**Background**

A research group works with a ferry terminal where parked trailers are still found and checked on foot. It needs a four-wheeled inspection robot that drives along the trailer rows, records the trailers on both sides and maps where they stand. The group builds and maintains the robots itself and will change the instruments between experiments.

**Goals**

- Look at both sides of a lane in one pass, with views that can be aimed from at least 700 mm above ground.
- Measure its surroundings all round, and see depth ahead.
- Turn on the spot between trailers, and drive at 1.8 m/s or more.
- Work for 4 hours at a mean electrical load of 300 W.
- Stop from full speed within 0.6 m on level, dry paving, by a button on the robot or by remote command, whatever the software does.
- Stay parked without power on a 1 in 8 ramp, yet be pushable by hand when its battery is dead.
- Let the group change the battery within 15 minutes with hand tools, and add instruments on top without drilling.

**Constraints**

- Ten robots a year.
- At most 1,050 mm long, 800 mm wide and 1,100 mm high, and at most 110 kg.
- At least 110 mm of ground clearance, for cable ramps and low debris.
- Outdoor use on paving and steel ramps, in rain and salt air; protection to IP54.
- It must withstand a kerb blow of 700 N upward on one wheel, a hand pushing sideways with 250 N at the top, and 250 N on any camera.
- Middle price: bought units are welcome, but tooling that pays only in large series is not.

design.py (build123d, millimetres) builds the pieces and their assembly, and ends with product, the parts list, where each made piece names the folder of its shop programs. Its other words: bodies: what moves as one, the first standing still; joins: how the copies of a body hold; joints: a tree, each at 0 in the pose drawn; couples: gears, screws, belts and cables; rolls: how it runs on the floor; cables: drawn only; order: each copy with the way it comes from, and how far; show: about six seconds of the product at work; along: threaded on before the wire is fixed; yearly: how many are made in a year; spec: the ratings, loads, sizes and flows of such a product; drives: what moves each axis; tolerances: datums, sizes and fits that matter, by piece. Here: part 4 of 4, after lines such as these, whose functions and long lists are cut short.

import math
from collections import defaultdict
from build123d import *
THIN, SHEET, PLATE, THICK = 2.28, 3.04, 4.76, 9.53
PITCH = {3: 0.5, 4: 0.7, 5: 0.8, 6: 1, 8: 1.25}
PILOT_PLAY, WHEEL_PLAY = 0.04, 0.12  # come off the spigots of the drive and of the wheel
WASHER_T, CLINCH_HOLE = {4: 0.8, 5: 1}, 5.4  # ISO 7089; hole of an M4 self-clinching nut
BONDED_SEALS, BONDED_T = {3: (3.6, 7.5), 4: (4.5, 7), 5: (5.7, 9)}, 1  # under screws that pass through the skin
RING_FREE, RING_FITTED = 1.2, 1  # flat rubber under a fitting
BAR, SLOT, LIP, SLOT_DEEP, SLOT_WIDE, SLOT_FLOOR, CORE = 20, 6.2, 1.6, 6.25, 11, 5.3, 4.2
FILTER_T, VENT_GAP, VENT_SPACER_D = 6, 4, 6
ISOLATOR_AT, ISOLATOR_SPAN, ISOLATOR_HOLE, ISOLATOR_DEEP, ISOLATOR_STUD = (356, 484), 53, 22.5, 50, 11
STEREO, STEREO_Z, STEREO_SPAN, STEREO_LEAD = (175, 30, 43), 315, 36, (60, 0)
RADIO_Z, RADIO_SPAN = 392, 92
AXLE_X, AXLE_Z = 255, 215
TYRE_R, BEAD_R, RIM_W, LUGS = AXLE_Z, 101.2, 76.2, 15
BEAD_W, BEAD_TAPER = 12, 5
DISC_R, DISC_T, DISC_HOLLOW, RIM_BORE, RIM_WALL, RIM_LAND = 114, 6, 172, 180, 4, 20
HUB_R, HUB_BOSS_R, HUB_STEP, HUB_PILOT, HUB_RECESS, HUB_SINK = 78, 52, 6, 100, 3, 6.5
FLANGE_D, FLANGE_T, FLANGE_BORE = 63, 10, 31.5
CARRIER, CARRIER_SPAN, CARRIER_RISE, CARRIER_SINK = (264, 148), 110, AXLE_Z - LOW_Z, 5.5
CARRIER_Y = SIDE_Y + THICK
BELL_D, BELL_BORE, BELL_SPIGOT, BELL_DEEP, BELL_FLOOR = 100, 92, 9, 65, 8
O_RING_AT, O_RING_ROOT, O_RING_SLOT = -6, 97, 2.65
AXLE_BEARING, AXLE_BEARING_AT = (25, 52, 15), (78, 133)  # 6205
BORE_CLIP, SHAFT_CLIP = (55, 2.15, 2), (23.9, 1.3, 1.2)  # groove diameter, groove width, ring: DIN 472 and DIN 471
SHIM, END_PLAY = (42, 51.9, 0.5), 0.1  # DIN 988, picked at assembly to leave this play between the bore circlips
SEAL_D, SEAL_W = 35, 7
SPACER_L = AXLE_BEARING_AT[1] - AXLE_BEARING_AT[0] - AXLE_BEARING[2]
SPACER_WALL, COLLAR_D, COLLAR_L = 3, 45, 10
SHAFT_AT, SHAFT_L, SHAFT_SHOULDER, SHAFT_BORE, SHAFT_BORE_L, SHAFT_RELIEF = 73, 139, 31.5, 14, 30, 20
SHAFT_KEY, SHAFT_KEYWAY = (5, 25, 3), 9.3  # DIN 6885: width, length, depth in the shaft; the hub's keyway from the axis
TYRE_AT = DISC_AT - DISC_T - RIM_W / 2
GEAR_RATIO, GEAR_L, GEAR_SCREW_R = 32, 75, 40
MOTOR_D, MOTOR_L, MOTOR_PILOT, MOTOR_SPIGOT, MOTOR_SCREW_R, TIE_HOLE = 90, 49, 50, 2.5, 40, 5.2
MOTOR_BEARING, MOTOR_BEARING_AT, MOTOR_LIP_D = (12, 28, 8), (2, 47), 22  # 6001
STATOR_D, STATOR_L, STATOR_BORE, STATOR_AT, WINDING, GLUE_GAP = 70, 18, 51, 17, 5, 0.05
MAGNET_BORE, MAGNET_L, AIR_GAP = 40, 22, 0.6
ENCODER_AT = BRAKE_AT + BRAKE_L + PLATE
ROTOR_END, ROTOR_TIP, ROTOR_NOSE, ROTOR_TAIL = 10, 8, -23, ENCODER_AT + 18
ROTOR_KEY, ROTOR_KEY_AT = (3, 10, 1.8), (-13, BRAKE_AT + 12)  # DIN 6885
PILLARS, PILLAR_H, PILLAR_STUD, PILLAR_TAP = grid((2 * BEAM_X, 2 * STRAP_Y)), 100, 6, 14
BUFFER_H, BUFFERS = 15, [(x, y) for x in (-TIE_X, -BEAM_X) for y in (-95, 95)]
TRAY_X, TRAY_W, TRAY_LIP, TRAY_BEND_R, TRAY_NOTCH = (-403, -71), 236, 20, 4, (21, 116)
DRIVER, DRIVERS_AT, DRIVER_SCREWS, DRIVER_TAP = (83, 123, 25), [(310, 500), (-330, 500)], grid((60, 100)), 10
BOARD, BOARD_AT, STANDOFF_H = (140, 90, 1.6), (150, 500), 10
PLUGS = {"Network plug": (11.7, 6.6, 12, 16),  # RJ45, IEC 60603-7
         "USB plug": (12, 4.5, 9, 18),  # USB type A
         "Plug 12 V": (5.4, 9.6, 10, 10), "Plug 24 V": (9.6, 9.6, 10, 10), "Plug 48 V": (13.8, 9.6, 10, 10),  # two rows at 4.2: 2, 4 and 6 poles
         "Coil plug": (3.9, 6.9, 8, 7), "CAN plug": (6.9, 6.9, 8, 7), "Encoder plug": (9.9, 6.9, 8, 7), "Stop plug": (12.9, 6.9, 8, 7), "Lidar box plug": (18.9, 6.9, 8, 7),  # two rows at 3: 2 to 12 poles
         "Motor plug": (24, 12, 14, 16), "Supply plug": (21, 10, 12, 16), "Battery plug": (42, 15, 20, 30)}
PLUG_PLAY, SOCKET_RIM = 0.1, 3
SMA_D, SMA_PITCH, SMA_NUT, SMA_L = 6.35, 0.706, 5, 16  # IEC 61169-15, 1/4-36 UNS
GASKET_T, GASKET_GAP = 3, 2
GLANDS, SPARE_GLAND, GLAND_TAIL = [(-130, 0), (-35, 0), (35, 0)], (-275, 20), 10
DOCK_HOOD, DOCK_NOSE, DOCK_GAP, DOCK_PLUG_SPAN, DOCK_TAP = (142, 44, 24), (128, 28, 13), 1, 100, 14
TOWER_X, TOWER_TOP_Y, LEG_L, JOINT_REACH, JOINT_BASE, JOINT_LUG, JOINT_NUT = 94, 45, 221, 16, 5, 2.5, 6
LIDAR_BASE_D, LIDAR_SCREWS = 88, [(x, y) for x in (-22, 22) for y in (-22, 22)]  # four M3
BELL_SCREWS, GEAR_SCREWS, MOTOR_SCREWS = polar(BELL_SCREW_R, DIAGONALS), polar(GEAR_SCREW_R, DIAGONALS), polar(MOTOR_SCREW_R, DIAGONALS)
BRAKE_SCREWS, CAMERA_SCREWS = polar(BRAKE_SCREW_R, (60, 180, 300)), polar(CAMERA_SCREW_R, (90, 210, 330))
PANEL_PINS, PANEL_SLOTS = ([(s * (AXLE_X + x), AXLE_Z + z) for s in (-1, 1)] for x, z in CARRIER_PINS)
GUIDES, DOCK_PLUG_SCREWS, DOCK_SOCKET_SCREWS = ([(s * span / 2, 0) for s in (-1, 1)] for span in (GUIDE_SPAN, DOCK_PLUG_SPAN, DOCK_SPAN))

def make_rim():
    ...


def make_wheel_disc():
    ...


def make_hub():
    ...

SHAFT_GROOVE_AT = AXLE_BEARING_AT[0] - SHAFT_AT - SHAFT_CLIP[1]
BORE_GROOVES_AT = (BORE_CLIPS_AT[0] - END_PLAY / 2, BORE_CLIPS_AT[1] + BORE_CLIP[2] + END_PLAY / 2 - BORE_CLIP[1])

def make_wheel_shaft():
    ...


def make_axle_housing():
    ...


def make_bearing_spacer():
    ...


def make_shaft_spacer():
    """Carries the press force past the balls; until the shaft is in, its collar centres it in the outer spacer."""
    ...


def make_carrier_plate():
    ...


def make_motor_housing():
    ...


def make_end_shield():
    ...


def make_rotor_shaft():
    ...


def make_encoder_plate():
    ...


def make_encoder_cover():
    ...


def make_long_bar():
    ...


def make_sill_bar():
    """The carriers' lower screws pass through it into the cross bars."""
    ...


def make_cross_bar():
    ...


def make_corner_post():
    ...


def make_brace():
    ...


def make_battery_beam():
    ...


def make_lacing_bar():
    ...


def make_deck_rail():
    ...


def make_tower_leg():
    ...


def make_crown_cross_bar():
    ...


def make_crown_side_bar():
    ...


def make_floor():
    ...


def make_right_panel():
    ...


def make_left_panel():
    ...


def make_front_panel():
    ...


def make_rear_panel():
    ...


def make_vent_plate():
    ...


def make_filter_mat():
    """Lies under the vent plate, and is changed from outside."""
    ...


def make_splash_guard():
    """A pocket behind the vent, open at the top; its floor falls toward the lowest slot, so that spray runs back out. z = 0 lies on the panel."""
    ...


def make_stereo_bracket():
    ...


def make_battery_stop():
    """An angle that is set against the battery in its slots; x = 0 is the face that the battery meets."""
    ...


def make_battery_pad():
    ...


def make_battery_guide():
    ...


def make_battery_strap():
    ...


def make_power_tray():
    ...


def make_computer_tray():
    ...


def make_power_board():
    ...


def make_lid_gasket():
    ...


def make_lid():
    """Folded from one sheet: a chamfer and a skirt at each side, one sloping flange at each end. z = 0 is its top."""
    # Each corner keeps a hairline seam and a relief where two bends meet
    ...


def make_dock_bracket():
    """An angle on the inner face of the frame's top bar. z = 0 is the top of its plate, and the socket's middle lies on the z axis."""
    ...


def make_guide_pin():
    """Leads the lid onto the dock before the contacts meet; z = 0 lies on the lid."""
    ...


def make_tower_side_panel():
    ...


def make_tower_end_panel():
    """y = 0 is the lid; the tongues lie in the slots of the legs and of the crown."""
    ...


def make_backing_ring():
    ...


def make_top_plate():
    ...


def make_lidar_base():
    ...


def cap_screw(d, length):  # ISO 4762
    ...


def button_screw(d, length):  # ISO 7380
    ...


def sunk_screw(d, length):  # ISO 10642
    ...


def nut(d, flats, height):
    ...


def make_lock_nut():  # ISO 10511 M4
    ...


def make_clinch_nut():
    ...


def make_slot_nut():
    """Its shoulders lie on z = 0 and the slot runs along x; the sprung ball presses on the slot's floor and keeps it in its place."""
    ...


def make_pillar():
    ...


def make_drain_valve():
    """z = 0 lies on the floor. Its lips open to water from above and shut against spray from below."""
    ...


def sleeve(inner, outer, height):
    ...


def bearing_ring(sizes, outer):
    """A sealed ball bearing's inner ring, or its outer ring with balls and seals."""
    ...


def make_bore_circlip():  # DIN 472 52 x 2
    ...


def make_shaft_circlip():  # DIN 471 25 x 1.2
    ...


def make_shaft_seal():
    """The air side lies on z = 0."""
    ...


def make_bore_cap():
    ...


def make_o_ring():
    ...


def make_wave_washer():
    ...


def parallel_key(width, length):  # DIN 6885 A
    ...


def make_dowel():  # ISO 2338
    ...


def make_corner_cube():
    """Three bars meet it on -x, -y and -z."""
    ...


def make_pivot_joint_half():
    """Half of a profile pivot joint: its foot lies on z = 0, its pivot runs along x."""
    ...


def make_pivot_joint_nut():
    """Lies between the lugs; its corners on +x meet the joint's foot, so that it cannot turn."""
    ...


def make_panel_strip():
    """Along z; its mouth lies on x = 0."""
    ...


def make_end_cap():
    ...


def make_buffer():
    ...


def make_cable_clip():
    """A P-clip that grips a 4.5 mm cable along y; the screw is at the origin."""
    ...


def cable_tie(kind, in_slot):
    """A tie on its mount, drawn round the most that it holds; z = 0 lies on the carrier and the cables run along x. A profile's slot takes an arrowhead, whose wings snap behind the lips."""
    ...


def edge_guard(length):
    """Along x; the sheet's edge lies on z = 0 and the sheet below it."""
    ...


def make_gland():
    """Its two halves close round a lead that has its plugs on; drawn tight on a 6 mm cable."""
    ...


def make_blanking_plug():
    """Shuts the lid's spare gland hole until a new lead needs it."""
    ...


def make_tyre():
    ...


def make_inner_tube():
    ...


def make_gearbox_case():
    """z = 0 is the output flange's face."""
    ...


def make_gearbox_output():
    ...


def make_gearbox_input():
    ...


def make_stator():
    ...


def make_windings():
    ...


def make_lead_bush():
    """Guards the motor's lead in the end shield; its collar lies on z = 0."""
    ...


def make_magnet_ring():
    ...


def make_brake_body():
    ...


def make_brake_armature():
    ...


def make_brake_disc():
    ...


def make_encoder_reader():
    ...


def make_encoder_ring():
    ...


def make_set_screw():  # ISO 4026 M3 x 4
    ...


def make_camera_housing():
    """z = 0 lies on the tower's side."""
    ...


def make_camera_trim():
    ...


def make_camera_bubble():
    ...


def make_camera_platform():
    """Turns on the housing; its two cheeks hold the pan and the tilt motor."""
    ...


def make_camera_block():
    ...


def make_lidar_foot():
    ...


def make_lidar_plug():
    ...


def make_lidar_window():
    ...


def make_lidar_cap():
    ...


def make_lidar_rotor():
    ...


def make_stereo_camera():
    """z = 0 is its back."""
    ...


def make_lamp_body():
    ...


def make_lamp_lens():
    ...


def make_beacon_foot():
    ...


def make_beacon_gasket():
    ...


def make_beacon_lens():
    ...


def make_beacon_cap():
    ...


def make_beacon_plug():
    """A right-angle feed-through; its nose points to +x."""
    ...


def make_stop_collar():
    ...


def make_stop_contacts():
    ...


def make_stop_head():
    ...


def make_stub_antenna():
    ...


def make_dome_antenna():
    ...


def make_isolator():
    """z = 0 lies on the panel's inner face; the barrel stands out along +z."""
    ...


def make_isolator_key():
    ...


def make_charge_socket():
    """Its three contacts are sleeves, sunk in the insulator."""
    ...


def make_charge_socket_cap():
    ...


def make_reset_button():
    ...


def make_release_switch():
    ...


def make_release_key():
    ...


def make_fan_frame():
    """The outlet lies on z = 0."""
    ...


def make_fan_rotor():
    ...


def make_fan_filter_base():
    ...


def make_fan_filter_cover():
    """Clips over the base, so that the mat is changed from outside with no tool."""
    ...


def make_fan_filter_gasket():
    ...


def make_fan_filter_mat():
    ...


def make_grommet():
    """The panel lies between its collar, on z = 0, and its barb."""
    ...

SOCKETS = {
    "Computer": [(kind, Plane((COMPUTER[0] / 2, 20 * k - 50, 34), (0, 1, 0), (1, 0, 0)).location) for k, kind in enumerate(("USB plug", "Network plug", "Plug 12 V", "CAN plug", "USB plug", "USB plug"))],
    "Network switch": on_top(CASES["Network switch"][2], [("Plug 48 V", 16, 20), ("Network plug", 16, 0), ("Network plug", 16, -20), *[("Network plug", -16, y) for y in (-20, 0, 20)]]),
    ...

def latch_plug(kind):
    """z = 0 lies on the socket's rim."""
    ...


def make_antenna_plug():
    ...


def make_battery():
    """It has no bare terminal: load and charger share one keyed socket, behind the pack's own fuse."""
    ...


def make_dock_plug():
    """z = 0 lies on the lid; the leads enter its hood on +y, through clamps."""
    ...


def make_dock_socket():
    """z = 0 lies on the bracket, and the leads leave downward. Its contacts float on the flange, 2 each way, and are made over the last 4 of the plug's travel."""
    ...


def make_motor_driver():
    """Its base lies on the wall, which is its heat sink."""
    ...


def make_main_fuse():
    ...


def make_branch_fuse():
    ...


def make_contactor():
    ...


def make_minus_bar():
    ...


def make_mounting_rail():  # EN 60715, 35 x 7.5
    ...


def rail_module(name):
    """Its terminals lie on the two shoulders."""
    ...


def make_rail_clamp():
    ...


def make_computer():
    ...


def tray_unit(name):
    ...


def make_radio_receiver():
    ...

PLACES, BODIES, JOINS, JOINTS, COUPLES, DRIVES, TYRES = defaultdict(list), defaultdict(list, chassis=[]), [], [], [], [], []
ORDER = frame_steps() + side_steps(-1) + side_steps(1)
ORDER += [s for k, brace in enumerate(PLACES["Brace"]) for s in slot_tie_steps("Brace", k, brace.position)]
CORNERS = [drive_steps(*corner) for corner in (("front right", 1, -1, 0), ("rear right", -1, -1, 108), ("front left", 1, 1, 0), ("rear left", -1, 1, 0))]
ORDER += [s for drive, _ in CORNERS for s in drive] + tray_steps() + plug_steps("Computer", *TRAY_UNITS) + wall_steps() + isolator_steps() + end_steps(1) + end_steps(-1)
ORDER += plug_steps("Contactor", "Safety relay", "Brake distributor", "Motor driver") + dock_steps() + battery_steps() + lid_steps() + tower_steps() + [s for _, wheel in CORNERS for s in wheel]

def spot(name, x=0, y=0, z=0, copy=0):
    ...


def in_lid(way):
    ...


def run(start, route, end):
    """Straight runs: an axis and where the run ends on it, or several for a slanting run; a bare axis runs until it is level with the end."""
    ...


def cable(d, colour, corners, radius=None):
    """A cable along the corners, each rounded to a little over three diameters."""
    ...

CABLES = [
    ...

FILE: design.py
    cable(3, "black", run(spot("Dome antenna", 0, -4, -16), "z563 x149,y42.5,z584.3 x31 x-71,y22.5 x-159 x,y-45,z y", in_lid(5))),
    cable(3, "black", run(spot("Dome antenna", -4, 2, -16), "z569 x49,y37.5,z584.3 x31 x-71,y17.5 x-159 x,y-45,z y", in_lid(6))),
    cable(3, "black", run(spot("Dome antenna", 4, 2, -16), "z563 y22.5 z589.3 x-159 x,y-45,z y", in_lid(7))),
    cable(4, "black", run(spot("Beacon plug", z=-12), "z563 x130,y17.5,z589.3 x-148 x,y-44,z y", in_lid(8))),
    cable(5, "yellow", run(spot("Stop button contacts", -10, 0, -33), "x351 x206,y22.5,z584.3 x-21 x,y-33,z y", in_lid(9))),
]

if __name__ == "__main__":
    def placed(name, piece):
        return [place * piece for place in PLACES[name]]

    assembly = Compound(children=[
        *placed("Rim", make_rim()),  # Rim
        *placed("Wheel disc", make_wheel_disc()),  # Wheel disc
        *placed("Hub", make_hub()),  # Hub
        *placed("Wheel shaft", make_wheel_shaft()),  # Wheel shaft
        *placed("Axle housing", make_axle_housing()),  # Axle housing
        *placed("Bearing spacer", make_bearing_spacer()),  # Bearing spacer
        *placed("Shaft spacer", make_shaft_spacer()),  # Shaft spacer
        *placed("Carrier plate", make_carrier_plate()),  # Carrier plate
        *placed("Motor housing", make_motor_housing()),  # Motor housing
        *placed("End shield", make_end_shield()),  # End shield
        *placed("Rotor shaft", make_rotor_shaft()),  # Rotor shaft
        *placed("Encoder plate", make_encoder_plate()),  # Encoder plate
        *placed("Encoder cover", make_encoder_cover()),  # Encoder cover
        *placed("Long bar", make_long_bar()),  # Long bar
        *placed("Sill bar", make_sill_bar()),  # Sill bar
        *placed("Cross bar", make_cross_bar()),  # Cross bar
        *placed("Corner post", make_corner_post()),  # Corner post

        *placed("Brace", make_brace()),  # Brace
        *placed("Battery beam", make_battery_beam()),  # Battery beam
        *placed("Lacing bar", make_lacing_bar()),  # Lacing bar
        *placed("Deck rail", make_deck_rail()),  # Deck rail
        *placed("Tower leg", make_tower_leg()),  # Tower leg
        *placed("Crown cross bar", make_crown_cross_bar()),  # Crown cross bar
        *placed("Crown side bar", make_crown_side_bar()),  # Crown side bar
        *placed("Floor", make_floor()),  # Floor
        *placed("Right panel", make_right_panel()),  # Right panel
        *placed("Left panel", make_left_panel()),  # Left panel
        *placed("Front panel", make_front_panel()),  # Front panel
        *placed("Rear panel", make_rear_panel()),  # Rear panel
        *placed("Vent plate", make_vent_plate()),  # Vent plate
        *placed("Splash guard", make_splash_guard()),  # Splash guard
        *placed("Stereo bracket", make_stereo_bracket()),  # Stereo bracket
        *placed("Battery stop", make_battery_stop()),  # Battery stop
        *placed("Battery strap", make_battery_strap()),  # Battery strap
        *placed("Power tray", make_power_tray()),  # Power tray
        *placed("Computer tray", make_computer_tray()),  # Computer tray
        *placed("Backing ring", make_backing_ring()),  # Backing ring
        *placed("Top plate", make_top_plate()),  # Top plate
        *placed("Lidar base", make_lidar_base()),  # Lidar base
        *placed("Lid", make_lid()),  # Lid
        *placed("Dock bracket", make_dock_bracket()),  # Dock bracket
        *placed("Guide pin", make_guide_pin()),  # Guide pin
        *placed("Tower side panel", make_tower_side_panel()),  # Tower side panel
        *placed("Tower end panel", make_tower_end_panel()),  # Tower end panel
        *placed("Power board", make_power_board()),  # Power board
        *placed("Filter mat", make_filter_mat()),  # Filter mat
        *placed("Battery pad", make_battery_pad()),  # Battery pad
        *placed("Battery guide", make_battery_guide()),  # Battery guide
        *placed("Lid gasket", make_lid_gasket()),  # Lid gasket
        *placed("Button screw M3x6, thread lock", button_screw(3, 6)),  # Button screw M3x6, thread lock
        *placed("Button screw M3x8, thread lock", button_screw(3, 8)),  # Button screw M3x8, thread lock
        *placed("Button screw M3x10, nylon patch", button_screw(3, 10)),  # Button screw M3x10, nylon patch
        *placed("Button screw M3x12, thread lock", button_screw(3, 12)),  # Button screw M3x12, thread lock
        *placed("Button screw M4x8, thread lock", button_screw(4, 8)),  # Button screw M4x8, thread lock
        *placed("Button screw M4x10, thread lock", button_screw(4, 10)),  # Button screw M4x10, thread lock
        *placed("Button screw M4x12", button_screw(4, 12)),  # Button screw M4x12
        *placed("Button screw M4x16, nylon patch", button_screw(4, 16)),  # Button screw M4x16, nylon patch
        *placed("Button screw M5x8, thread lock", button_screw(5, 8)),  # Button screw M5x8, thread lock
        *placed("Button screw M5x10, thread lock", button_screw(5, 10)),  # Button screw M5x10, thread lock
        *placed("Button screw M5x16, thread lock", button_screw(5, 16)),  # Button screw M5x16, thread lock
        *placed("Button screw M5x16, nylon patch", button_screw(5, 16)),  # Button screw M5x16, nylon patch
        *placed("Button screw M5x20, thread lock", button_screw(5, 20)),  # Button screw M5x20, thread lock
        *placed("Cap screw M3x10, thread lock", cap_screw(3, 10)),  # Cap screw M3x10, thread lock
        *placed("Cap screw M3x12, thread lock", cap_screw(3, 12)),  # Cap screw M3x12, thread lock
        *placed("Cap screw M3x30, nylon patch", cap_screw(3, 30)),  # Cap screw M3x30, nylon patch
        *placed("Cap screw M3x45, thread lock", cap_screw(3, 45)),  # Cap screw M3x45, thread lock
        *placed("Cap screw M4x40", cap_screw(4, 40)),  # Cap screw M4x40
        *placed("Cap screw M4x65, thread lock", cap_screw(4, 65)),  # Cap screw M4x65, thread lock
        *placed("Cap screw M5x16, thread lock", cap_screw(5, 16)),  # Cap screw M5x16, thread lock
        *placed("Cap screw M5x20, thread lock", cap_screw(5, 20)),  # Cap screw M5x20, thread lock
        *placed("Cap screw M5x25, thread lock", cap_screw(5, 25)),  # Cap screw M5x25, thread lock
        *placed("Cap screw M5x40, thread lock", cap_screw(5, 40)),  # Cap screw M5x40, thread lock
        *placed("Cap screw M6x16, thread lock", cap_screw(6, 16)),  # Cap screw M6x16, thread lock
        *placed("Cap screw M8x20, thread lock", cap_screw(8, 20)),  # Cap screw M8x20, thread lock
        *placed("Sunk screw M5x16, thread lock", sunk_screw(5, 16)),  # Sunk screw M5x16, thread lock
        *placed("Sunk screw M5x30, thread lock", sunk_screw(5, 30)),  # Sunk screw M5x30, thread lock
        *placed("Sunk screw M8x16, thread lock", sunk_screw(8, 16)),  # Sunk screw M8x16, thread lock
        *placed("Set screw M3x4, thread lock", make_set_screw()),  # Set screw M3x4, thread lock
        *placed("Lock nut M4", make_lock_nut()),  # Lock nut M4
        *placed("Nut M4", nut(4, 7, 3.2)),  # Nut M4
        *placed("Washer M4", sleeve(4.3, 9, WASHER_T[4])),  # Washer M4
        *placed("Washer M5", sleeve(5.3, 10, WASHER_T[5])),  # Washer M5
        *placed("Shim", sleeve(*SHIM)),  # Shim
        *placed("Clinch nut M4", make_clinch_nut()),  # Clinch nut M4
        *placed("Dowel", make_dowel()),  # Dowel
        *placed("O-ring", make_o_ring()),  # O-ring
        *placed("Wheel bearing inner ring", bearing_ring(AXLE_BEARING, False)),  # Wheel bearing inner ring
        *placed("Wheel bearing outer ring", bearing_ring(AXLE_BEARING, True)),  # Wheel bearing outer ring
        *placed("Motor bearing inner ring", bearing_ring(MOTOR_BEARING, False)),  # Motor bearing inner ring
        *placed("Motor bearing outer ring", bearing_ring(MOTOR_BEARING, True)),  # Motor bearing outer ring
        *placed("Slot nut", make_slot_nut()),  # Slot nut
        *placed("Panel nut M12", nut(12, 17, 5)),  # Panel nut M12
        *placed("Panel nut M16", nut(16, 22, 5)),  # Panel nut M16
        *placed("Panel nut M20", nut(20, 26, 5)),  # Panel nut M20
        *placed("Panel nut M22", nut(22, 27, 5)),  # Panel nut M22
        *placed("Bonded seal M3", sleeve(*BONDED_SEALS[3], BONDED_T)),  # Bonded seal M3
        *placed("Bonded seal M4", sleeve(*BONDED_SEALS[4], BONDED_T)),  # Bonded seal M4
        *placed("Bonded seal M5", sleeve(*BONDED_SEALS[5], BONDED_T)),  # Bonded seal M5
        *placed("Sealing ring M12", sleeve(12, 17, RING_FREE)),  # Sealing ring M12
        *placed("Sealing ring M16", sleeve(16, 21, RING_FREE)),  # Sealing ring M16
        *placed("Sealing ring M20", sleeve(20, 25, RING_FREE)),  # Sealing ring M20
        *placed("Sealing ring M22", sleeve(22, 27, RING_FREE)),  # Sealing ring M22
        *placed("Bore cap", make_bore_cap()),  # Bore cap
        *placed("Lead bush", make_lead_bush()),  # Lead bush
        *placed("Panel strip", make_panel_strip()),  # Panel strip
        *placed("Vent spacer", sleeve(3.2, VENT_SPACER_D, VENT_GAP)),  # Vent spacer
        *placed("Lid spacer", sleeve(5.3, 10, GASKET_GAP)),  # Lid spacer
        *placed("Standoff", nut(3, 5.5, STANDOFF_H)),  # Standoff
        *placed("Pillar", make_pillar()),  # Pillar
        *placed("Drain valve", make_drain_valve()),  # Drain valve
        *placed("Bore circlip", make_bore_circlip()),  # Bore circlip
        *placed("Shaft circlip", make_shaft_circlip()),  # Shaft circlip
        *placed("Shaft seal", make_shaft_seal()),  # Shaft seal
        *placed("Wave washer", make_wave_washer()),  # Wave washer
        *placed("Key 5x5x25", parallel_key(*SHAFT_KEY[:2])),  # Key 5x5x25
        *placed("Key 3x3x10", parallel_key(*ROTOR_KEY[:2])),  # Key 3x3x10
        *placed("Corner cube", make_corner_cube()),  # Corner cube
        *placed("Pivot joint half", make_pivot_joint_half()),  # Pivot joint half
        *placed("Pivot joint nut", make_pivot_joint_nut()),  # Pivot joint nut
        *placed("End cap", make_end_cap()),  # End cap
        *placed("Rubber buffer", make_buffer()),  # Rubber buffer
        *placed("Cable clip", make_cable_clip()),  # Cable clip
        *placed("Lead tie", cable_tie("lead", False)),  # Lead tie
        *placed("Loom tie", cable_tie("loom", False)),  # Loom tie
        *placed("Motor lead tie", cable_tie("motor lead", False)),  # Motor lead tie
        *placed("Lead slot tie", cable_tie("lead", True)),  # Lead slot tie
        *placed("Loom slot tie", cable_tie("loom", True)),  # Loom slot tie
        *placed("Motor lead slot tie", cable_tie("motor lead", True)),  # Motor lead slot tie
        *placed("Short edge guard", edge_guard(2 * CARRIER_SPAN - BAR - 4)),  # Short edge guard
        *placed("Long edge guard", edge_guard(TRAY_X[1] - TRAY_X[0])),  # Long edge guard
        *placed("Cable gland", make_gland()),  # Cable gland
        *placed("Blanking plug", make_blanking_plug()),  # Blanking plug
        *placed("Tyre", make_tyre()),  # Tyre
        *placed("Inner tube", make_inner_tube()),  # Inner tube
        *placed("Gearbox case", make_gearbox_case()),  # Gearbox case
        *placed("Gearbox output", make_gearbox_output()),  # Gearbox output
        *placed("Gearbox input", make_gearbox_input()),  # Gearbox input
        *placed("Stator stack", make_stator()),  # Stator stack
        *placed("Stator windings", make_windings()),  # Stator windings
        *placed("Magnet ring", make_magnet_ring()),  # Magnet ring
        *placed("Brake body", make_brake_body()),  # Brake body
        *placed("Brake armature", make_brake_armature()),  # Brake armature
        *placed("Brake disc", make_brake_disc()),  # Brake disc
        *placed("Encoder reader", make_encoder_reader()),  # Encoder reader
        *placed("Encoder ring", make_encoder_ring()),  # Encoder ring
        *placed("Camera housing", make_camera_housing()),  # Camera housing
        *placed("Camera trim", make_camera_trim()),  # Camera trim
        *placed("Camera bubble", make_camera_bubble()),  # Camera bubble
        *placed("Camera platform", make_camera_platform()),  # Camera platform
        *placed("Camera block", make_camera_block()),  # Camera block
        *placed("Lidar foot", make_lidar_foot()),  # Lidar foot
        *placed("Lidar window", make_lidar_window()),  # Lidar window
        *placed("Lidar cap", make_lidar_cap()),  # Lidar cap
        *placed("Lidar rotor", make_lidar_rotor()),  # Lidar rotor
        *placed("Lidar plug", make_lidar_plug()),  # Lidar plug
        *placed("Stereo camera", make_stereo_camera()),  # Stereo camera
        *placed("Lamp body", make_lamp_body()),  # Lamp body
        *placed("Lamp lens", make_lamp_lens()),  # Lamp lens
        *placed("Beacon foot", make_beacon_foot()),  # Beacon foot
        *placed("Beacon gasket", make_beacon_gasket()),  # Beacon gasket
        *placed("Beacon lens", make_beacon_lens()),  # Beacon lens
        *placed("Beacon cap", make_beacon_cap()),  # Beacon cap
        *placed("Beacon plug", make_beacon_plug()),  # Beacon plug
        *placed("Stop button collar", make_stop_collar()),  # Stop button collar
        *placed("Stop button head", make_stop_head()),  # Stop button head
        *placed("Stop button contacts", make_stop_contacts()),  # Stop button contacts
        *placed("Stub antenna", make_stub_antenna()),  # Stub antenna
        *placed("Dome antenna", make_dome_antenna()),  # Dome antenna
        *placed("Isolator", make_isolator()),  # Isolator
        *placed("Isolator key", make_isolator_key()),  # Isolator key
        *placed("Charge socket", make_charge_socket()),  # Charge socket
        *placed("Charge socket cap", make_charge_socket_cap()),  # Charge socket cap
        *placed("Reset button", make_reset_button()),  # Reset button
        *placed("Release switch", make_release_switch()),  # Release switch
        *placed("Release key", make_release_key()),  # Release key
        *placed("Release switch contacts", make_stop_contacts()),  # Release switch contacts
        *placed("Fan filter base", make_fan_filter_base()),  # Fan filter base
        *placed("Fan filter cover", make_fan_filter_cover()),  # Fan filter cover
        *placed("Fan filter gasket", make_fan_filter_gasket()),  # Fan filter gasket
        *placed("Fan filter mat", make_fan_filter_mat()),  # Fan filter mat
        *placed("Grommet", make_grommet()),  # Grommet
        *placed("Fan frame", make_fan_frame()),  # Fan frame
        *placed("Fan rotor", make_fan_rotor()),  # Fan rotor
        *placed("Battery", make_battery()),  # Battery
        *placed("Motor driver", make_motor_driver()),  # Motor driver
        *placed("Main fuse", make_main_fuse()),  # Main fuse
        *placed("Branch fuse", make_branch_fuse()),  # Branch fuse
        *placed("Contactor", make_contactor()),  # Contactor
        *placed("Minus bar", make_minus_bar()),  # Minus bar
        *placed("Mounting rail", make_mounting_rail()),  # Mounting rail
        *placed("Rail clamp", make_rail_clamp()),  # Rail clamp
        *placed("Safety relay", rail_module("Safety relay")),  # Safety relay
        *placed("Precharger", rail_module("Precharger")),  # Precharger
        *placed("Release battery", rail_module("Release battery")),  # Release battery
        *placed("Brake distributor", rail_module("Brake distributor")),  # Brake distributor
        *placed("Charge relay", rail_module("Charge relay")),  # Charge relay
        *placed("Diode module", rail_module("Diode module")),  # Diode module
        *placed("Converter 12 V", rail_module("Converter 12 V")),  # Converter 12 V
        *placed("Converter 24 V", rail_module("Converter 24 V")),  # Converter 24 V
        *placed("Converter 48 V", rail_module("Converter 48 V")),  # Converter 48 V
        *placed("Computer", make_computer()),  # Computer
        *placed("Network switch", tray_unit("Network switch")),  # Network switch
        *placed("Router", tray_unit("Router")),  # Router
        *placed("Inertial unit", tray_unit("Inertial unit")),  # Inertial unit
        *placed("Lidar box", tray_unit("Lidar box")),  # Lidar box
        *placed("Network plug", latch_plug("Network plug")),  # Network plug
        *placed("USB plug", latch_plug("USB plug")),  # USB plug
        *placed("Plug 12 V", latch_plug("Plug 12 V")),  # Plug 12 V
        *placed("Plug 24 V", latch_plug("Plug 24 V")),  # Plug 24 V
        *placed("Plug 48 V", latch_plug("Plug 48 V")),  # Plug 48 V
        *placed("Coil plug", latch_plug("Coil plug")),  # Coil plug
        *placed("CAN plug", latch_plug("CAN plug")),  # CAN plug
        *placed("Encoder plug", latch_plug("Encoder plug")),  # Encoder plug
        *placed("Stop plug", latch_plug("Stop plug")),  # Stop plug
        *placed("Lidar box plug", latch_plug("Lidar box plug")),  # Lidar box plug
        *placed("Motor plug", latch_plug("Motor plug")),  # Motor plug
        *placed("Supply plug", latch_plug("Supply plug")),  # Supply plug
        *placed("Battery plug", latch_plug("Battery plug")),  # Battery plug
        *placed("Dock plug", make_dock_plug()),  # Dock plug
        *placed("Dock socket", make_dock_socket()),  # Dock socket
        *placed("Antenna plug", make_antenna_plug()),  # Antenna plug
        *placed("Radio stop receiver", make_radio_receiver()),  # Radio stop receiver
    ])


def made(folder, material, finish):
    return {"folder": folder, "material": material, "finish": finish}


def bought(name, material, finish, grams, **more):
    return {"bought": name, "material": material, "finish": finish, "grams": grams} | more


def thread(d, start, end, male=False, pitch=None):
    return {"male": male, "d": d, "pitch": pitch or PITCH[d], "from": list(start), "to": list(end)}


def tapped(d, places, z0, z1):
    return [thread(d, (x, y, z0), (x, y, z1)) for x, y in places]


def fine(d, z0, z1, male=True):
    return [thread(d, (0, 0, z0), (0, 0, z1), male, 1.5)]


def antenna_threads(name):
    return [thread(SMA_D, *[(place * Pos(0, 0, z)).position for z in (0, SOCKET_RIM + SMA_NUT)], True, SMA_PITCH) for kind, place in SOCKETS[name] if kind not in PLUGS]


def fitted(radius, z, size, **more):
    """A round face of a turned piece, on the side away from its keyway."""
    return {"at": [0, radius, z], "size": size} | more


def placed_face(radius, z, within):
    return {"at": [0, radius, z], "place": within}


def toleranced(*features, **more):
    return {"general": "ISO 2768-mK", "features": list(features)} | more


MACHINED, SHEET_METAL, EXTRUDED = "aluminium 6061-T6", "aluminium 5052-H32", "aluminium 6063-T6"
TYRE = "pneumatic tractor tyre 4.80/4.00-8 with inner tube, for rim 3.00 x 8, 430 x 130, 200 kg"
GEARBOX = "planetary gearbox, two stages, 32:1, 44 N m rated, 70 N m peak"
MOTOR = "frameless torque motor 70 x 18, bore 40, 1.25 N m, 24 V winding, 3000 rpm, Hall sensors"
BRAKE = "spring-applied brake 1 N m, 24 V 9 W, bore 10, 56 x 33, flange"
ENCODER = "magnetic encoder ring and reader 20, bore 8, 8192 steps, lead along the axis"
CAMERA = "pan-tilt-zoom dome camera with motors and encoders, power over Ethernet 13 W, IP66"
LIDAR = "spinning lidar with motor and encoder, 24 V 18 W, IP68"
LAMP = "LED lamp 62 mm, 10 to 32 V, 9 W, IP67"
BEACON = "amber LED beacon 10 to 32 V, 6 W, IP67"
STOP = "emergency stop switch, 22 mm mounting, flat 40 mm head on a yellow collar, turn to release, two NC contacts, 24 V 3 A, with panel gasket, IP65"
ISOLATOR = "battery isolator switch 100 A with key, detent, shrouded terminals and panel gasket, IP66"
RELEASE = "key switch, 22 mm mounting, two positions with detent, one NO and two NC contacts, 24 V 3 A, with panel gasket, IP66"
CHARGE_SOCKET = "charge socket 30 V 15 A, 3 sunk female poles, with tethered screw cap, IP67"
FAN = "axial fan with brushless motor, 80 mm frame, 12 V 2.4 W"
FAN_GUARD = "louvred fan filter for an 80 mm fan, with snap-on cover, mat and gasket, IP54"

product = {
    "name": "Four-wheeled port inspection robot",
    "yearly": 10,
    "pieces": {
        "Rim": made("rim", MACHINED, "black anodised"),
        "Wheel disc": made("wheel_disc", MACHINED, "aluminium"),
        "Hub": made("hub", MACHINED, "aluminium"),
        "Wheel shaft": made("wheel_shaft", "alloy steel 42CrMo4", "zinc steel"),
        "Axle housing": made("axle_housing", MACHINED, "aluminium"),
        "Bearing spacer": made("bearing_spacer", MACHINED, "aluminium"),
        "Shaft spacer": made("shaft_spacer", MACHINED, "aluminium"),
        "Carrier plate": made("carrier_plate", MACHINED, "black anodised"),
        "Motor housing": made("motor_housing", MACHINED, "aluminium"),
        "End shield": made("end_shield", MACHINED, "aluminium"),
        "Rotor shaft": made("rotor_shaft", "steel C45", "steel"),
        "Encoder plate": made("encoder_plate", SHEET_METAL, "aluminium"),
        "Encoder cover": made("encoder_cover", "ASA", "black plastic"),
        "Long bar": made("long_bar", EXTRUDED, "aluminium"),
        "Sill bar": made("sill_bar", EXTRUDED, "aluminium"),
        "Cross bar": made("cross_bar", EXTRUDED, "aluminium"),
        "Corner post": made("corner_post", EXTRUDED, "aluminium"),
        "Brace": made("brace", EXTRUDED, "aluminium"),
        "Battery beam": made("battery_beam", EXTRUDED, "aluminium"),
        "Lacing bar": made("lacing_bar", EXTRUDED, "aluminium"),
        "Deck rail": made("deck_rail", EXTRUDED, "black anodised"),
        "Tower leg": made("tower_leg", EXTRUDED, "black anodised"),
        "Crown cross bar": made("crown_cross_bar", EXTRUDED, "black anodised"),
        "Crown side bar": made("crown_side_bar", EXTRUDED, "black anodised"),
        "Floor": made("floor", SHEET_METAL, "black paint"),
        "Right panel": made("right_panel", SHEET_METAL, "black paint"),
        "Left panel": made("left_panel", SHEET_METAL, "black paint"),
        "Front panel": made("front_panel", SHEET_METAL, "black paint"),
        "Rear panel": made("rear_panel", SHEET_METAL, "black paint"),
        "Vent plate": made("vent_plate", SHEET_METAL, "black paint"),
        "Splash guard": made("splash_guard", "ASA", "black plastic"),
        "Stereo bracket": made("stereo_bracket", SHEET_METAL, "black paint"),
        "Battery stop": made("battery_stop", SHEET_METAL, "aluminium"),
        "Battery strap": made("battery_strap", SHEET_METAL, "aluminium"),
        "Power tray": made("power_tray", SHEET_METAL, "aluminium"),
        "Computer tray": made("computer_tray", SHEET_METAL, "aluminium"),
        "Backing ring": made("backing_ring", SHEET_METAL, "aluminium"),
        "Top plate": made("top_plate", SHEET_METAL, "aluminium"),
        "Lidar base": made("lidar_base", SHEET_METAL, "aluminium"),
        "Lid": made("lid", SHEET_METAL, "white paint"),
        "Dock bracket": made("dock_bracket", SHEET_METAL, "aluminium"),
        "Guide pin": made("guide_pin", "acetal (POM)", "black plastic"),
        "Tower side panel": made("tower_side_panel", "acrylic", "white plastic"),
        "Tower end panel": made("tower_end_panel", "acrylic", "white plastic"),
        "Power board": made("power_board", "FR4", "green plastic"),
        "Filter mat": made("filter_mat", "foam", "black foam"),
        "Battery pad": made("battery_pad", "foam", "black foam"),
        "Battery guide": made("battery_guide", "foam", "black foam"),
        "Lid gasket": made("lid_gasket", "foam", "black foam"),
        "Button screw M3x6, thread lock": {"bought": "ISO7380 M3x6", "finish": "stainless steel"},
        "Button screw M3x8, thread lock": {"bought": "ISO7380 M3x8", "finish": "stainless steel"},
        "Button screw M3x10, nylon patch": {"bought": "ISO7380 M3x10", "finish": "stainless steel"},
        "Button screw M3x12, thread lock": {"bought": "ISO7380 M3x12", "finish": "stainless steel"},
        "Button screw M4x8, thread lock": {"bought": "ISO7380 M4x8", "finish": "stainless steel"},
        "Button screw M4x10, thread lock": {"bought": "ISO7380 M4x10", "finish": "stainless steel"},
        "Button screw M4x12": {"bought": "ISO7380 M4x12", "finish": "stainless steel"},
        "Button screw M4x16, nylon patch": {"bought": "ISO7380 M4x16", "finish": "stainless steel"},
        "Button screw M5x8, thread lock": {"bought": "ISO7380 M5x8", "finish": "stainless steel"},
        "Button screw M5x10, thread lock": {"bought": "ISO7380 M5x10", "finish": "stainless steel"},
        "Button screw M5x16, thread lock": {"bought": "ISO7380 M5x16", "finish": "stainless steel"},
        "Button screw M5x16, nylon patch": {"bought": "ISO7380 M5x16", "finish": "stainless steel"},
        "Button screw M5x20, thread lock": {"bought": "ISO7380 M5x20", "finish": "stainless steel"},
        "Cap screw M3x10, thread lock": {"bought": "ISO4762 M3x10", "finish": "stainless steel"},
        "Cap screw M3x12, thread lock": {"bought": "ISO4762 M3x12", "finish": "stainless steel"},
        "Cap screw M3x30, nylon patch": {"bought": "ISO4762 M3x30", "finish": "stainless steel"},
        "Cap screw M3x45, thread lock": {"bought": "ISO4762 M3x45", "finish": "stainless steel"},
        "Cap screw M4x40": {"bought": "ISO4762 M4x40", "finish": "stainless steel"},
        "Cap screw M4x65, thread lock": {"bought": "ISO4762 M4x65", "finish": "stainless steel"},
        "Cap screw M5x16, thread lock": {"bought": "ISO4762 M5x16", "finish": "stainless steel"},
        "Cap screw M5x20, thread lock": {"bought": "ISO4762 M5x20", "finish": "stainless steel"},
        "Cap screw M5x25, thread lock": {"bought": "ISO4762 M5x25", "finish": "stainless steel"},
        "Cap screw M5x40, thread lock": {"bought": "ISO4762 M5x40", "finish": "stainless steel"},
        "Cap screw M6x16, thread lock": {"bought": "ISO4762 M6x16", "finish": "stainless steel"},
        "Cap screw M8x20, thread lock": {"bought": "ISO4762 M8x20", "finish": "stainless steel"},
        "Sunk screw M5x16, thread lock": {"bought": "ISO10642 M5x16", "finish": "stainless steel"},
        "Sunk screw M5x30, thread lock": {"bought": "ISO10642 M5x30", "finish": "stainless steel"},
        "Sunk screw M8x16, thread lock": {"bought": "ISO10642 M8x16", "finish": "stainless steel"},
        "Set screw M3x4, thread lock": {"bought": "ISO4026 M3x4"},
        "Lock nut M4": {"bought": "ISO10511 M4", "finish": "stainless steel"},
        "Nut M4": {"bought": "ISO4032 M4", "finish": "stainless steel"},
        "Washer M4": {"bought": "ISO7089 M4", "finish": "stainless steel"},
        "Washer M5": {"bought": "ISO7089 M5", "finish": "stainless steel"},
        "Clinch nut M4": {"bought": "CLINCH M4"},
        "Dowel": {"bought": "ISO2338 6x12"},
        "O-ring": {"bought": "ORING 97x2", "finish": "black rubber"},
        "Wheel bearing inner ring": {"bought": "BEARING 6205"},
        "Wheel bearing outer ring": {"bought": "BEARING 6205"},
        "Motor bearing inner ring": {"bought": "BEARING 6001"},
        "Motor bearing outer ring": {"bought": "BEARING 6001"},
        "Slot nut": bought("slot nut with spring ball for profile 20, slot 6, M5, steel", "mild steel", "zinc steel", 3, threads=tapped(5, [(0, 0)], 1.3, -3.1)),
        "Panel nut M12": bought("locknut M12 x 1.5", "brass", "nickel", 5, threads=fine(12, 0, 5, False)),
        "Panel nut M16": bought("locknut M16 x 1.5", "brass", "nickel", 8, threads=fine(16, 0, 5, False)),
        "Panel nut M20": bought("locknut M20 x 1.5", "brass", "nickel", 10, threads=fine(20, 0, 5, False)),
        "Panel nut M22": bought("locknut M22 x 1.5", "brass", "nickel", 10, threads=fine(22, 0, 5, False)),
        "Bonded seal M3": bought("bonded seal M3, 3.6 x 7.5 x 1, stainless ring with nitrile lip", "stainless steel 304", "stainless steel", 0.2),
        "Bonded seal M4": bought("bonded seal M4, 4.5 x 7 x 1, stainless ring with nitrile lip", "stainless steel 304", "stainless steel", 0.2),
        "Bonded seal M5": bought("bonded seal M5, 5.7 x 9 x 1, stainless ring with nitrile lip", "stainless steel 304", "stainless steel", 0.2),
        "Sealing ring M12": bought("flat sealing ring 12 x 17 x 1.2, EPDM", "rubber EPDM", "black rubber", 0.2),
        "Sealing ring M16": bought("flat sealing ring 16 x 21 x 1.2, EPDM", "rubber EPDM", "black rubber", 0.2),
        "Sealing ring M20": bought("flat sealing ring 20 x 25 x 1.2, EPDM", "rubber EPDM", "black rubber", 0.2),
        "Sealing ring M22": bought("flat sealing ring 22 x 27 x 1.2, EPDM", "rubber EPDM", "black rubber", 0.2),
        "Bore cap": bought("sealing end cap 22 x 4, nbr on steel", "rubber", "black rubber", 3),
        "Lead bush": bought("cable bush for an 11 mm hole, cable 9 mm, silicone", "silicone", "black rubber", 0.5),
        "Panel strip": bought("channel strip for slot 6, panel 5 mm, EPDM, 216 long", "rubber EPDM", "black rubber", 3),
        "Vent spacer": bought("spacer sleeve 3.2 x 6 x 4", "aluminium", "black anodised", 0.2),
        "Lid spacer": bought("spacer washer 5.3 x 10 x 2", "stainless steel 304", "stainless steel", 0.9),
        "Standoff": bought("brass spacer pillar M3 x 10, tapped through", "brass", "brass", 1.8, threads=tapped(3, [(0, 0)], 0, STANDOFF_H)),
        "Pillar": bought("steel spacer pillar M5 x 100, 8 across flats, stud and hole", "mild steel", "zinc steel", 42, threads=[thread(5, (0, 0, 0), (0, 0, -PILLAR_STUD), True), *tapped(5, [(0, 0)], PILLAR_H, PILLAR_H - PILLAR_TAP)]),
        "Drain valve": bought("duckbill drain valve for a 10 mm hole, EPDM", "rubber EPDM", "black rubber", 0.7, flexible=True),
        "Bore circlip": bought("bore circlip DIN 472 52 x 2, groove 55 x 2.15", "spring steel", "blackened steel", 8.8, flexible=True),
        "Shim": bought("shim ring 42 x 52 x 0.5, steel, DIN 988", "steel", "steel", 2.9),
        "Shaft circlip": bought("shaft circlip DIN 471 25 x 1.2, groove 23.9 x 1.3", "spring steel", "blackened steel", 1.8, flexible=True),
        "Shaft seal": bought("rotary shaft seal 35 x 52 x 7, type AS, nbr", "rubber", "black rubber", 18),
        "Wave washer": bought("wave spring washer for bearing 6001, 27.6 x 23 x 0.3, 2.6 free, 40 N at 1.4", "spring steel", "steel", 0.4, flexible=True),
        "Key 5x5x25": bought("parallel key DIN6885 A 5 x 5 x 25, steel C45", "steel C45", "steel", 4.7),
        "Key 3x3x10": bought("parallel key DIN6885 A 3 x 3 x 10, steel C45", "steel C45", "steel", 0.7),
        "Corner cube": bought("three-way cube connector for profile 20", "aluminium", "aluminium", 12),
        "Pivot joint half": bought("half of a pivot joint for profile 20", "zinc", "zinc", 22),
        "Pivot joint nut": bought("threaded block M5 of a pivot joint for profile 20", "mild steel", "zinc steel", 8, threads=tapped(5, [(0, 0)], 0, JOINT_NUT)),
        "End cap": bought("end cap for profile 20 x 20", "PA6", "black plastic", 1),
        "Rubber buffer": bought("rubber buffer 20 x 15, M5 stud and M5 hole", "rubber", "black rubber", 12, threads=[thread(5, (0, 0, 0), (0, 0, -5), True), *tapped(5, [(0, 0)], BUFFER_H, BUFFER_H - 6)]),
        "Cable clip": bought("nylon P-clip for a 4.5 mm cable, M4, black", "PA6", "black plastic", 0.7, flexible=True),
        "Lead tie": bought("cable tie 4.8 mm on a bonded mount 19 x 19, round a lead of 6 or 7 mm, nylon", "PA6", "black plastic", 1.5),
        "Loom tie": bought("cable tie 4.8 mm on a bonded mount 19 x 19, round a loom of up to 12 mm, nylon", "PA6", "black plastic", 1.5),
        "Motor lead tie": bought("cable tie 4.8 mm on a bonded mount 19 x 19, round a 9 mm lead, nylon", "PA6", "black plastic", 1.5),
        "Lead slot tie": bought("cable tie 4.8 mm on a push-in mount for a 6 mm slot, round a lead of 6 or 7 mm, nylon", "PA6", "black plastic", 1.5),
        "Loom slot tie": bought("cable tie 4.8 mm on a push-in mount for a 6 mm slot, round a loom of up to 12 mm, nylon", "PA6", "black plastic", 1.5),
        "Motor lead slot tie": bought("cable tie 4.8 mm on a push-in mount for a 6 mm slot, round a 9 mm lead, nylon", "PA6", "black plastic", 1.5),
        "Short edge guard": bought("edge protector for 3 mm sheet, self-gripping U-section, EPDM, 196 long", "rubber EPDM", "black rubber", 5),
        "Long edge guard": bought("edge protector for 3 mm sheet, self-gripping U-section, EPDM, 332 long", "rubber EPDM", "black rubber", 8),
        "Cable gland": bought("split cable gland M20 x 1.5 for leads with plugs, cable 5 to 7 mm, IP66", "PC", "black plastic", 12, threads=fine(20, 0, -GLAND_TAIL)),
        "Blanking plug": bought("blanking plug M20 x 1.5, slotted, IP66", "PA6", "black plastic", 7, threads=fine(20, 0, -GLAND_TAIL)),
        "Tyre": bought(TYRE, "rubber", "black rubber", 3100),
        "Inner tube": bought(TYRE, "butyl rubber", "black rubber", 420, flexible=True),
        "Gearbox case": bought(GEARBOX, "steel", "dark grey paint", 850, threads=tapped(5, GEAR_SCREWS, 0, -10) + tapped(4, MOTOR_SCREWS, -GEAR_L, 12 - GEAR_L)),
        "Gearbox output": bought(GEARBOX, "steel", "steel", 380),
        "Gearbox input": bought(GEARBOX, "steel", "steel", 80),
        "Stator stack": bought(MOTOR, "laminated silicon steel", "steel", 161),
        "Stator windings": bought(MOTOR, "copper, potted", "copper", 110),
        "Magnet ring": bought(MOTOR, "steel ring with neodymium magnets", "nickel", 113),
        "Brake body": bought(BRAKE, "mild steel S235", "zinc steel", 315),
        "Brake armature": bought(BRAKE, "mild steel S235", "grey steel", 50),
        "Brake disc": bought(BRAKE, "steel hub, aluminium disc with linings", "black linings", 27),
        "Encoder reader": bought(ENCODER, "zinc die casting", "zinc", 32),
        "Encoder ring": bought(ENCODER, "mild steel S235", "blackened steel", 29, threads=[thread(3, (7.5, 0, 14), (ROTOR_TIP / 2, 0, 14))]),
        "Camera housing": bought(CAMERA, "PC", "white plastic", 480, threads=tapped(4, CAMERA_SCREWS, 0, 10)),
        "Camera trim": bought(CAMERA, "PC", "black plastic", 40),
        "Camera bubble": bought(CAMERA, "PC", "#15171c clear", 85),
        "Camera platform": bought(CAMERA, "PC", "black plastic", 170),
        "Camera block": bought(CAMERA, "PC", "black plastic", 180),
        "Lidar foot": bought(LIDAR, "aluminium", "aluminium", 170, threads=tapped(3, LIDAR_SCREWS, 0, 8)),
        "Lidar window": bought(LIDAR, "PC", "black plastic", 15),
        "Lidar cap": bought(LIDAR, "aluminium", "aluminium", 110),
        "Lidar rotor": bought(LIDAR, "aluminium", "dark grey paint", 150),
        "Lidar plug": bought(LIDAR, "PA6", "black plastic", 15),
        "Stereo camera": bought("stereo camera, 120 mm base, USB 5 V 2 W, IP66", "aluminium", "black paint", 230, threads=tapped(3, [(s * STEREO_SPAN / 2, 0) for s in (-1, 1)], 0, 6)),
        "Lamp body": bought(LAMP, "aluminium", "black paint", 60, threads=fine(12, 0, -14)),
        "Lamp lens": bought(LAMP, "PC", "#e6f0ff plastic", 20),
        "Beacon foot": bought(BEACON, "PC", "black plastic", 90),
        "Beacon gasket": bought(BEACON, "rubber EPDM", "black rubber", 9),
        "Beacon lens": bought(BEACON, "PC", "#f08a10 plastic", 60),
        "Beacon cap": bought(BEACON, "PC", "black plastic", 25),
        "Beacon plug": bought("right-angle feed-through connector M12, 2 poles, IP67", "PA6", "black plastic", 14, threads=fine(12, 0, -12)),
        "Stop button collar": bought(STOP, "PA6", "yellow plastic", 14, threads=fine(22, 0, -13)),
        "Stop button head": bought(STOP, "PA6", "#c0182e plastic", 14),
        "Stop button contacts": bought(STOP, "PA6", "grey plastic", 28),
        "Stub antenna": bought("stub antenna 868 MHz, screw mount, IP67", "ASA", "black plastic", 45, threads=fine(12, 0, -12)),
        "Dome antenna": bought("low-profile antenna, two 5G elements and GNSS, three leads, screw mount, IP67", "ASA", "black plastic", 420, threads=fine(20, 0, -16)),
        "Isolator": bought(ISOLATOR, "PA6", "black plastic", 110, threads=tapped(5, [(s * ISOLATOR_SPAN / 2, 0) for s in (-1, 1)], 0, -6)),
        "Isolator key": bought(ISOLATOR, "PA6", "black plastic", 10),
        "Charge socket": bought(CHARGE_SOCKET, "PA6", "black plastic", 20, threads=fine(20, 0, -22) + fine(24, 3, 12)),
        "Charge socket cap": bought(CHARGE_SOCKET, "PA6", "black plastic", 3, threads=fine(24, 3, 12, False)),
        "Reset button": bought("piezo switch 16 mm, 24 V 0.2 A, IP68", "aluminium", "aluminium", 12, threads=fine(16, 0, -18)),
        "Release switch": bought(RELEASE, "zinc", "chrome", 45, threads=fine(22, 0, -13)),
        "Release key": bought(RELEASE, "brass", "nickel", 16),
        "Release switch contacts": bought(RELEASE, "PA6", "grey plastic", 32),
        "Fan filter base": bought(FAN_GUARD, "ASA", "black plastic", 22),
        "Fan filter cover": bought(FAN_GUARD, "ASA", "black plastic", 22),
        "Fan filter gasket": bought(FAN_GUARD, "rubber EPDM", "black rubber", 4),
        "Fan filter mat": bought(FAN_GUARD, "foam", "black foam", 2.5),
        "Grommet": bought("slit cable grommet for a 19 mm hole, 3 mm panel, cable 4.5 mm, EPDM", "rubber EPDM", "black rubber", 3, flexible=True),
        "Fan frame": bought(FAN, "PBT-GF30", "black plastic", 44),
        "Fan rotor": bought(FAN, "PBT-GF30", "dark grey plastic", 30),
        "Battery": bought("lithium iron phosphate battery 25.6 V 60 Ah, 1536 Wh, with protection board, thermistor, fuse and a keyed, finger-proof socket for load and charger", "ABS", "#2a4a8a plastic", 13000),
        "Motor driver": bought("dual brushless motor driver 24 V, 2 x 30 A, CAN, with Hall and encoder inputs, two-channel safe torque off and a brake contact", "aluminium", "dark grey paint", 380, threads=tapped(4, DRIVER_SCREWS, 0, DRIVER_TAP)),
        "Main fuse": bought("fuse holder with 80 A fuse and shrouded terminals, 58 V", "PA6", "black plastic", 70),
        "Branch fuse": bought("fuse holder with 15 A fuse and shrouded terminals, 58 V", "PA6", "black plastic", 30),
        "Contactor": bought("contactor 100 A with mirror contact, 24 V coil with suppressor", "PA6", "grey plastic", 330),
        "Minus bar": bought("bus bar 100 A, six studs", "brass", "brass", 105),
        "Mounting rail": bought("mounting rail EN 60715, 35 x 7.5 x 196", "mild steel", "zinc steel", 68),
        "Rail clamp": bought("end clamp for a 35 mm rail, 6 wide", "PA6", "grey plastic", 7),
        "Safety relay": bought("safety relay 24 V 2 W, two channels, four safety contacts, monitored reset and feedback loop, with rail clip", "PA6", "yellow plastic", 190),
        "Precharger": bought("precharge module, 18 to 36 V, relay and 2.2 ohm resistor, closes the contactor at 90 % of the supply, with rail clip", "PA6", "grey plastic", 130),
        "Release battery": bought("lithium iron phosphate buffer battery 25.6 V 1.1 Ah, with charger, fuse, protection board, thermistor and rail clip", "PC", "#2a4a8a plastic", 480),
        "Brake distributor": bought("distribution module 24 V 4 A, terminals and four sockets with varistors, with rail clip", "PA6", "green plastic", 70),
        "Charge relay": bought("relay 16 A, force-guided NO and NC contact, 18 to 32 V coil, with rail clip", "PA6", "grey plastic", 80),
        "Diode module": bought("diode module, two diodes of 1 A 400 V with a common cathode, with rail clip", "PA6", "green plastic", 25),
        "Converter 12 V": bought("DC/DC converter module, 18 to 36 V in, 12 V 6 A out, with rail clip", "PC", "grey plastic", 220),
        "Converter 24 V": bought("DC/DC converter module, 18 to 36 V in, 24 V 2.5 A out, with rail clip", "PC", "grey plastic", 220),
        "Converter 48 V": bought("DC/DC converter module, 18 to 36 V in, 48 V 1.25 A out, with rail clip", "PC", "grey plastic", 220),
        "Computer": bought("embedded computer with graphics processor, 12 V 45 W, CAN, USB, Ethernet", "aluminium", "dark grey paint", 1600),
        "Network switch": bought("Ethernet switch, eight ports, power over Ethernet, 48 V 35 W", "aluminium", "#2f5f8f paint", 280),
        "Router": bought("5G router with GNSS receiver and three antenna sockets, 12 V 10 W", "aluminium", "aluminium", 300, threads=antenna_threads("Router")),
        "Inertial unit": bought("nine-axis inertial sensor, USB 5 V 0.5 W", "aluminium", "#e07020 paint", 55),
        "Lidar box": bought("lidar interface box, 24 V, Ethernet", "aluminium", "aluminium", 80),
        "Network plug": bought("RJ45 plug with boot", "PA6", "grey plastic", 3),
        "USB plug": bought("latching USB type A plug", "PA6", "grey plastic", 6),
        "Plug 12 V": bought("keyed latching plug, 4.2 pitch, 2 poles, 9 A", "PA6", "grey plastic", 1.5),
        "Plug 24 V": bought("keyed latching plug, 4.2 pitch, 4 poles, 9 A", "PA6", "grey plastic", 2.5),
        "Plug 48 V": bought("keyed latching plug, 4.2 pitch, 6 poles, 9 A", "PA6", "grey plastic", 3.5),
        "Coil plug": bought("keyed latching plug, 3 pitch, 2 poles, 5 A", "PA6", "grey plastic", 0.6),
        "CAN plug": bought("keyed latching plug, 3 pitch, 4 poles, 5 A", "PA6", "grey plastic", 1),
        "Encoder plug": bought("keyed latching plug, 3 pitch, 6 poles, 5 A", "PA6", "grey plastic", 1.4),
        "Stop plug": bought("keyed latching plug, 3 pitch, 8 poles, 5 A", "PA6", "grey plastic", 1.8),
        "Lidar box plug": bought("keyed latching plug, 3 pitch, 12 poles, 5 A", "PA6", "grey plastic", 2.6),
        "Motor plug": bought("keyed latching plug, 3 poles of 30 A and 5 signal poles", "PA6", "grey plastic", 12),
        "Supply plug": bought("keyed latching plug, 2 poles of 60 A", "PA6", "grey plastic", 11),
        "Battery plug": bought("keyed, finger-proof latching plug with cable clamp, 2 poles of 110 A and 1 of 20 A", "PA6", "#c0182e plastic", 60),

        "Dock plug": bought("modular docking connector, plug half in a hood with cable clamps: 4 Ethernet, 4 coaxial 50 ohm and 14 poles of 5 A", "PC", "grey plastic", 205, threads=tapped(5, DOCK_PLUG_SCREWS, 0, -DOCK_TAP)),
        "Dock socket": bought("modular docking connector, floating socket half with cable clamps: 4 Ethernet, 4 coaxial 50 ohm and 14 poles of 5 A", "PC", "grey plastic", 185),
        "Antenna plug": bought("SMA plug, 50 ohm", "brass", "gold", 3, threads=[thread(SMA_D, (0, 0, 0), (0, 0, SMA_NUT), pitch=SMA_PITCH)]),
        "Radio stop receiver": bought("radio stop receiver 24 V 2 W, two safety contacts, antenna socket", "ABS", "yellow plastic", 160, threads=tapped(3, [(s * RADIO_SPAN / 2, 0) for s in (-1, 1)], 0, 8) + antenna_threads("Radio stop receiver")),
    },
    "bodies": BODIES,
    # Under the carrier plates the faces are masked and meet metal on metal, with an anaerobic flange sealant.
    # The lid gasket and the battery's pads and guides are self-adhesive; tie mounts, splash guards, stator, magnet ring and lamp lens are bonded.
    "joins": JOINS,
    "joints": JOINTS,
    "couples": COUPLES,
    "drives": DRIVES,
    "rolls": {"along": [1, 0, 0], "wheels": TYRES},
    # Rails: battery 25.6 V (29.2 V on charge), 60 Ah, through its own fuse, the battery plug, the 80 A fuse and the isolator.
    #   Drive rail 25.6 V, 65 A at full load and 2 x 50 A for a second, behind the contactor, 10 mm2: front and rear driver. Each runs two motors (20 A rated, 30 A peak, orange)
    #     and reads two encoders (green); CAN (violet) comes from the computer. The precharger fills the drivers from J5 before it lets the contactor close.
    #     A motor's lead has 3 x 2.5 mm2 for the phases and 5 x 0.14 mm2 for the Hall sensors: 9.6 W/m and 23 K of rise at 20 A.
    #   Charger 29.2 V, 10 A: from the socket through the charge relay and a 15 A fuse to the battery's charge port, 2.5 mm2. The relay's coil is fed through one diode
    #     from the battery and through another from the socket's plus, and returns by the pilot pole, which the charger's plug joins to minus. So the charger pulls the relay in by itself
    #     and wakes a pack that has switched off. With no plug the socket's plus is dead; with a plug, live or not, the relay's NC contact holds the stop circuit open.
    #   Board rail 25.6 V, 6.6 A, through a 15 A fuse beside the contactor, 2.5 mm2, and 10 A on J1: converters on J2 to J4, precharger on J5, lamps on J6 and J7 (Q2), beacons on J8 and J9 (Q3),
    #     fan on J10 (12 V from U2, Q4). J11 is spare, 2 A at battery voltage; in use it brings the rail to 8.6 A.
    #   12 V, 6 A from its converter: computer and router. 24 V, 2.5 A: lidar box and lidar. 48 V, 1.25 A: switch, which feeds both dome cameras over Ethernet (blue).
    #   5 V from the computer's USB: stereo camera and inertial unit; the board's controller reports there too.
    #   Stop rail 24 V, 2 A, from a converter of its own behind the same 15 A fuse: safety relay, radio receiver, contactor coil, brakes and the release battery's charger.
    #     Inputs (yellow): both contacts of the stop button and of the radio receiver, in series with the NC contacts of charge relay and release switch; the reset button in series with the contactor's mirror contact.
    #     The four safety contacts open the contactor's coil, both channels of the drivers' safe torque off, and the brakes' feed, which no motor can keep alive.
    #   Brakes 4 x 0.38 A (grey): from that contact through the drivers' brake contacts (parking) and the release switch to the distributor.
    #     Turned, the switch's key gives the brakes to the release battery alone (40 minutes), so that a dead or stopped robot can be pushed.
    #   Dock: stop button, beacons, cameras, lidar and the four antenna leads pass through it, so that the stop circuit is open while the lid is off.
    "cables": CABLES,
    "order": ORDER,
    "show": [
        {"move": {"roll": 700, "lidar": 720, "fan": 1440}, "light": True, "seconds": 1.5, "steady": True},
        {"move": {"roll": 1100, "lidar": 1440, "fan": 2880, "right camera tilt": 50, "left camera tilt": 50, "right camera pan": 90, "left camera pan": -90}, "seconds": 1.5, "steady": True},
        {"move": {"roll": 1500, "lidar": 2160, "fan": 4320, "right camera tilt": -50, "left camera tilt": -50, "right camera pan": 180, "left camera pan": -180}, "seconds": 1.5, "steady": True},
        {"move": {"roll": 0, "lidar": 3240, "fan": 6480, "right camera tilt": 0, "left camera tilt": 0, "right camera pan": 0, "left camera pan": 0}, "seconds": 2},
    ],
    "tolerances": {
        "Axle housing": toleranced(fitted(AXLE_BEARING[1] / 2, AXLE_BEARING_AT[1] + 5, "H7", ra=1.6), fitted((BELL_D - PILOT_PLAY) / 2, -1.5, "h7"), fitted(O_RING_ROOT / 2, O_RING_AT + 1, "h9"),
                                   placed_face(BORE_CLIP[0] / 2 - 0.7, BORE_GROOVES_AT[0], 0.03), placed_face(BORE_CLIP[0] / 2 - 0.7, BORE_GROOVES_AT[1] + BORE_CLIP[1], 0.03)),
        "Carrier plate": toleranced(fitted(BELL_D / 2, -5, "H7", ra=1.6)),
        "Wheel shaft": toleranced(fitted(AXLE_BEARING[0] / 2, 45, "js6", ra=0.8), fitted(SEAL_D / 2, 83, "h9", ra=0.4), fitted(SHAFT_BORE / 2, 15, "H7"), fitted((FLANGE_D - WHEEL_PLAY) / 2, SHAFT_L - 2, "h8"),
                                  placed_face(AXLE_BEARING[0] / 2 + 2, AXLE_BEARING_AT[1] + AXLE_BEARING[2] - SHAFT_AT, 0.03), placed_face(SHAFT_CLIP[0] / 2 + 0.3, SHAFT_GROOVE_AT, 0.03)),
        "Bearing spacer": toleranced(fitted(AXLE_BEARING[1] / 2 - 0.1, SPACER_L / 2, "h9"), placed_face(AXLE_BEARING[1] / 2 - 2, SPACER_L, 0.02), datums=[[0, AXLE_BEARING[1] / 2 - 2, 0]]),
        "Shaft spacer": toleranced(fitted(AXLE_BEARING[0] / 2 + 0.1, SPACER_L / 2, "H9"), fitted(COLLAR_D / 2, SPACER_L / 2, "h11"), placed_face(AXLE_BEARING[0] / 2 + 2, SPACER_L, 0.02), datums=[[0, AXLE_BEARING[0] / 2 + 2, 0]]),
        "Motor housing": toleranced(fitted(MOTOR_BEARING[1] / 2, MOTOR_BEARING_AT[0] + 4, "H7", ra=1.6), fitted((MOTOR_PILOT - PILOT_PLAY) / 2, -1, "h7"), fitted((STATOR_D + GLUE_GAP) / 2, STATOR_AT + 5, "H7")),
        "End shield": toleranced(fitted(MOTOR_BEARING[1] / 2, 2, "H7", ra=1.6), fitted((STATOR_D + GLUE_GAP - PILOT_PLAY) / 2, -0.7, "h7")),
        "Rotor shaft": toleranced(*[fitted(MOTOR_BEARING[0] / 2, z + 4, "js6", ra=0.8) for z in MOTOR_BEARING_AT], fitted((MAGNET_BORE - 0.03) / 2, STATOR_AT + 5, "h7"),
                                  *[fitted(ROTOR_END / 2 - 0.01, z, "h6") for z in ROTOR_KEY_AT], fitted(ROTOR_TIP / 2 - 0.01, ENCODER_AT + 5, "h8")),
        "Hub": toleranced(fitted(FLANGE_D / 2, -4, "H8"), fitted((HUB_PILOT - WHEEL_PLAY) / 2, -3, "h8")),
        "Wheel disc": toleranced(fitted(HUB_PILOT / 2, -DISC_T, "H8"), fitted((RIM_BORE - WHEEL_PLAY) / 2, -DISC_T - BEAD_W - 2, "h8")),
        "Rim": toleranced(fitted(RIM_BORE / 2, RIM_W / 2 - BEAD_W - 5, "H8")),
        **{name: toleranced(*[{"at": [x, z, SHEET / 2], "size": "H8", "position": 0.1} for x, z in PANEL_PINS]) for name in ("Right panel", "Left panel")},
    },
    "spec": {"size": [943, 781, 996], "grams": 98000, "volts": 25.6, "watts": 300, "run_hours": 4, "ip": 54, "use": "vehicle, outdoor",
             "loads": [{"joint": "front right wheel", "newton_metres": 64}, {"on": "Tyre-1", "newtons": 700, "way": [0, 0, 1], "at": [AXLE_X, -CARRIER_Y - TYRE_AT, 0]},
                       {"on": "Crown side bar-1", "newtons": 250, "way": [0, 1, 0]}, {"on": "Camera housing-1", "newtons": 250, "way": [0, 0, -1]}]},
}
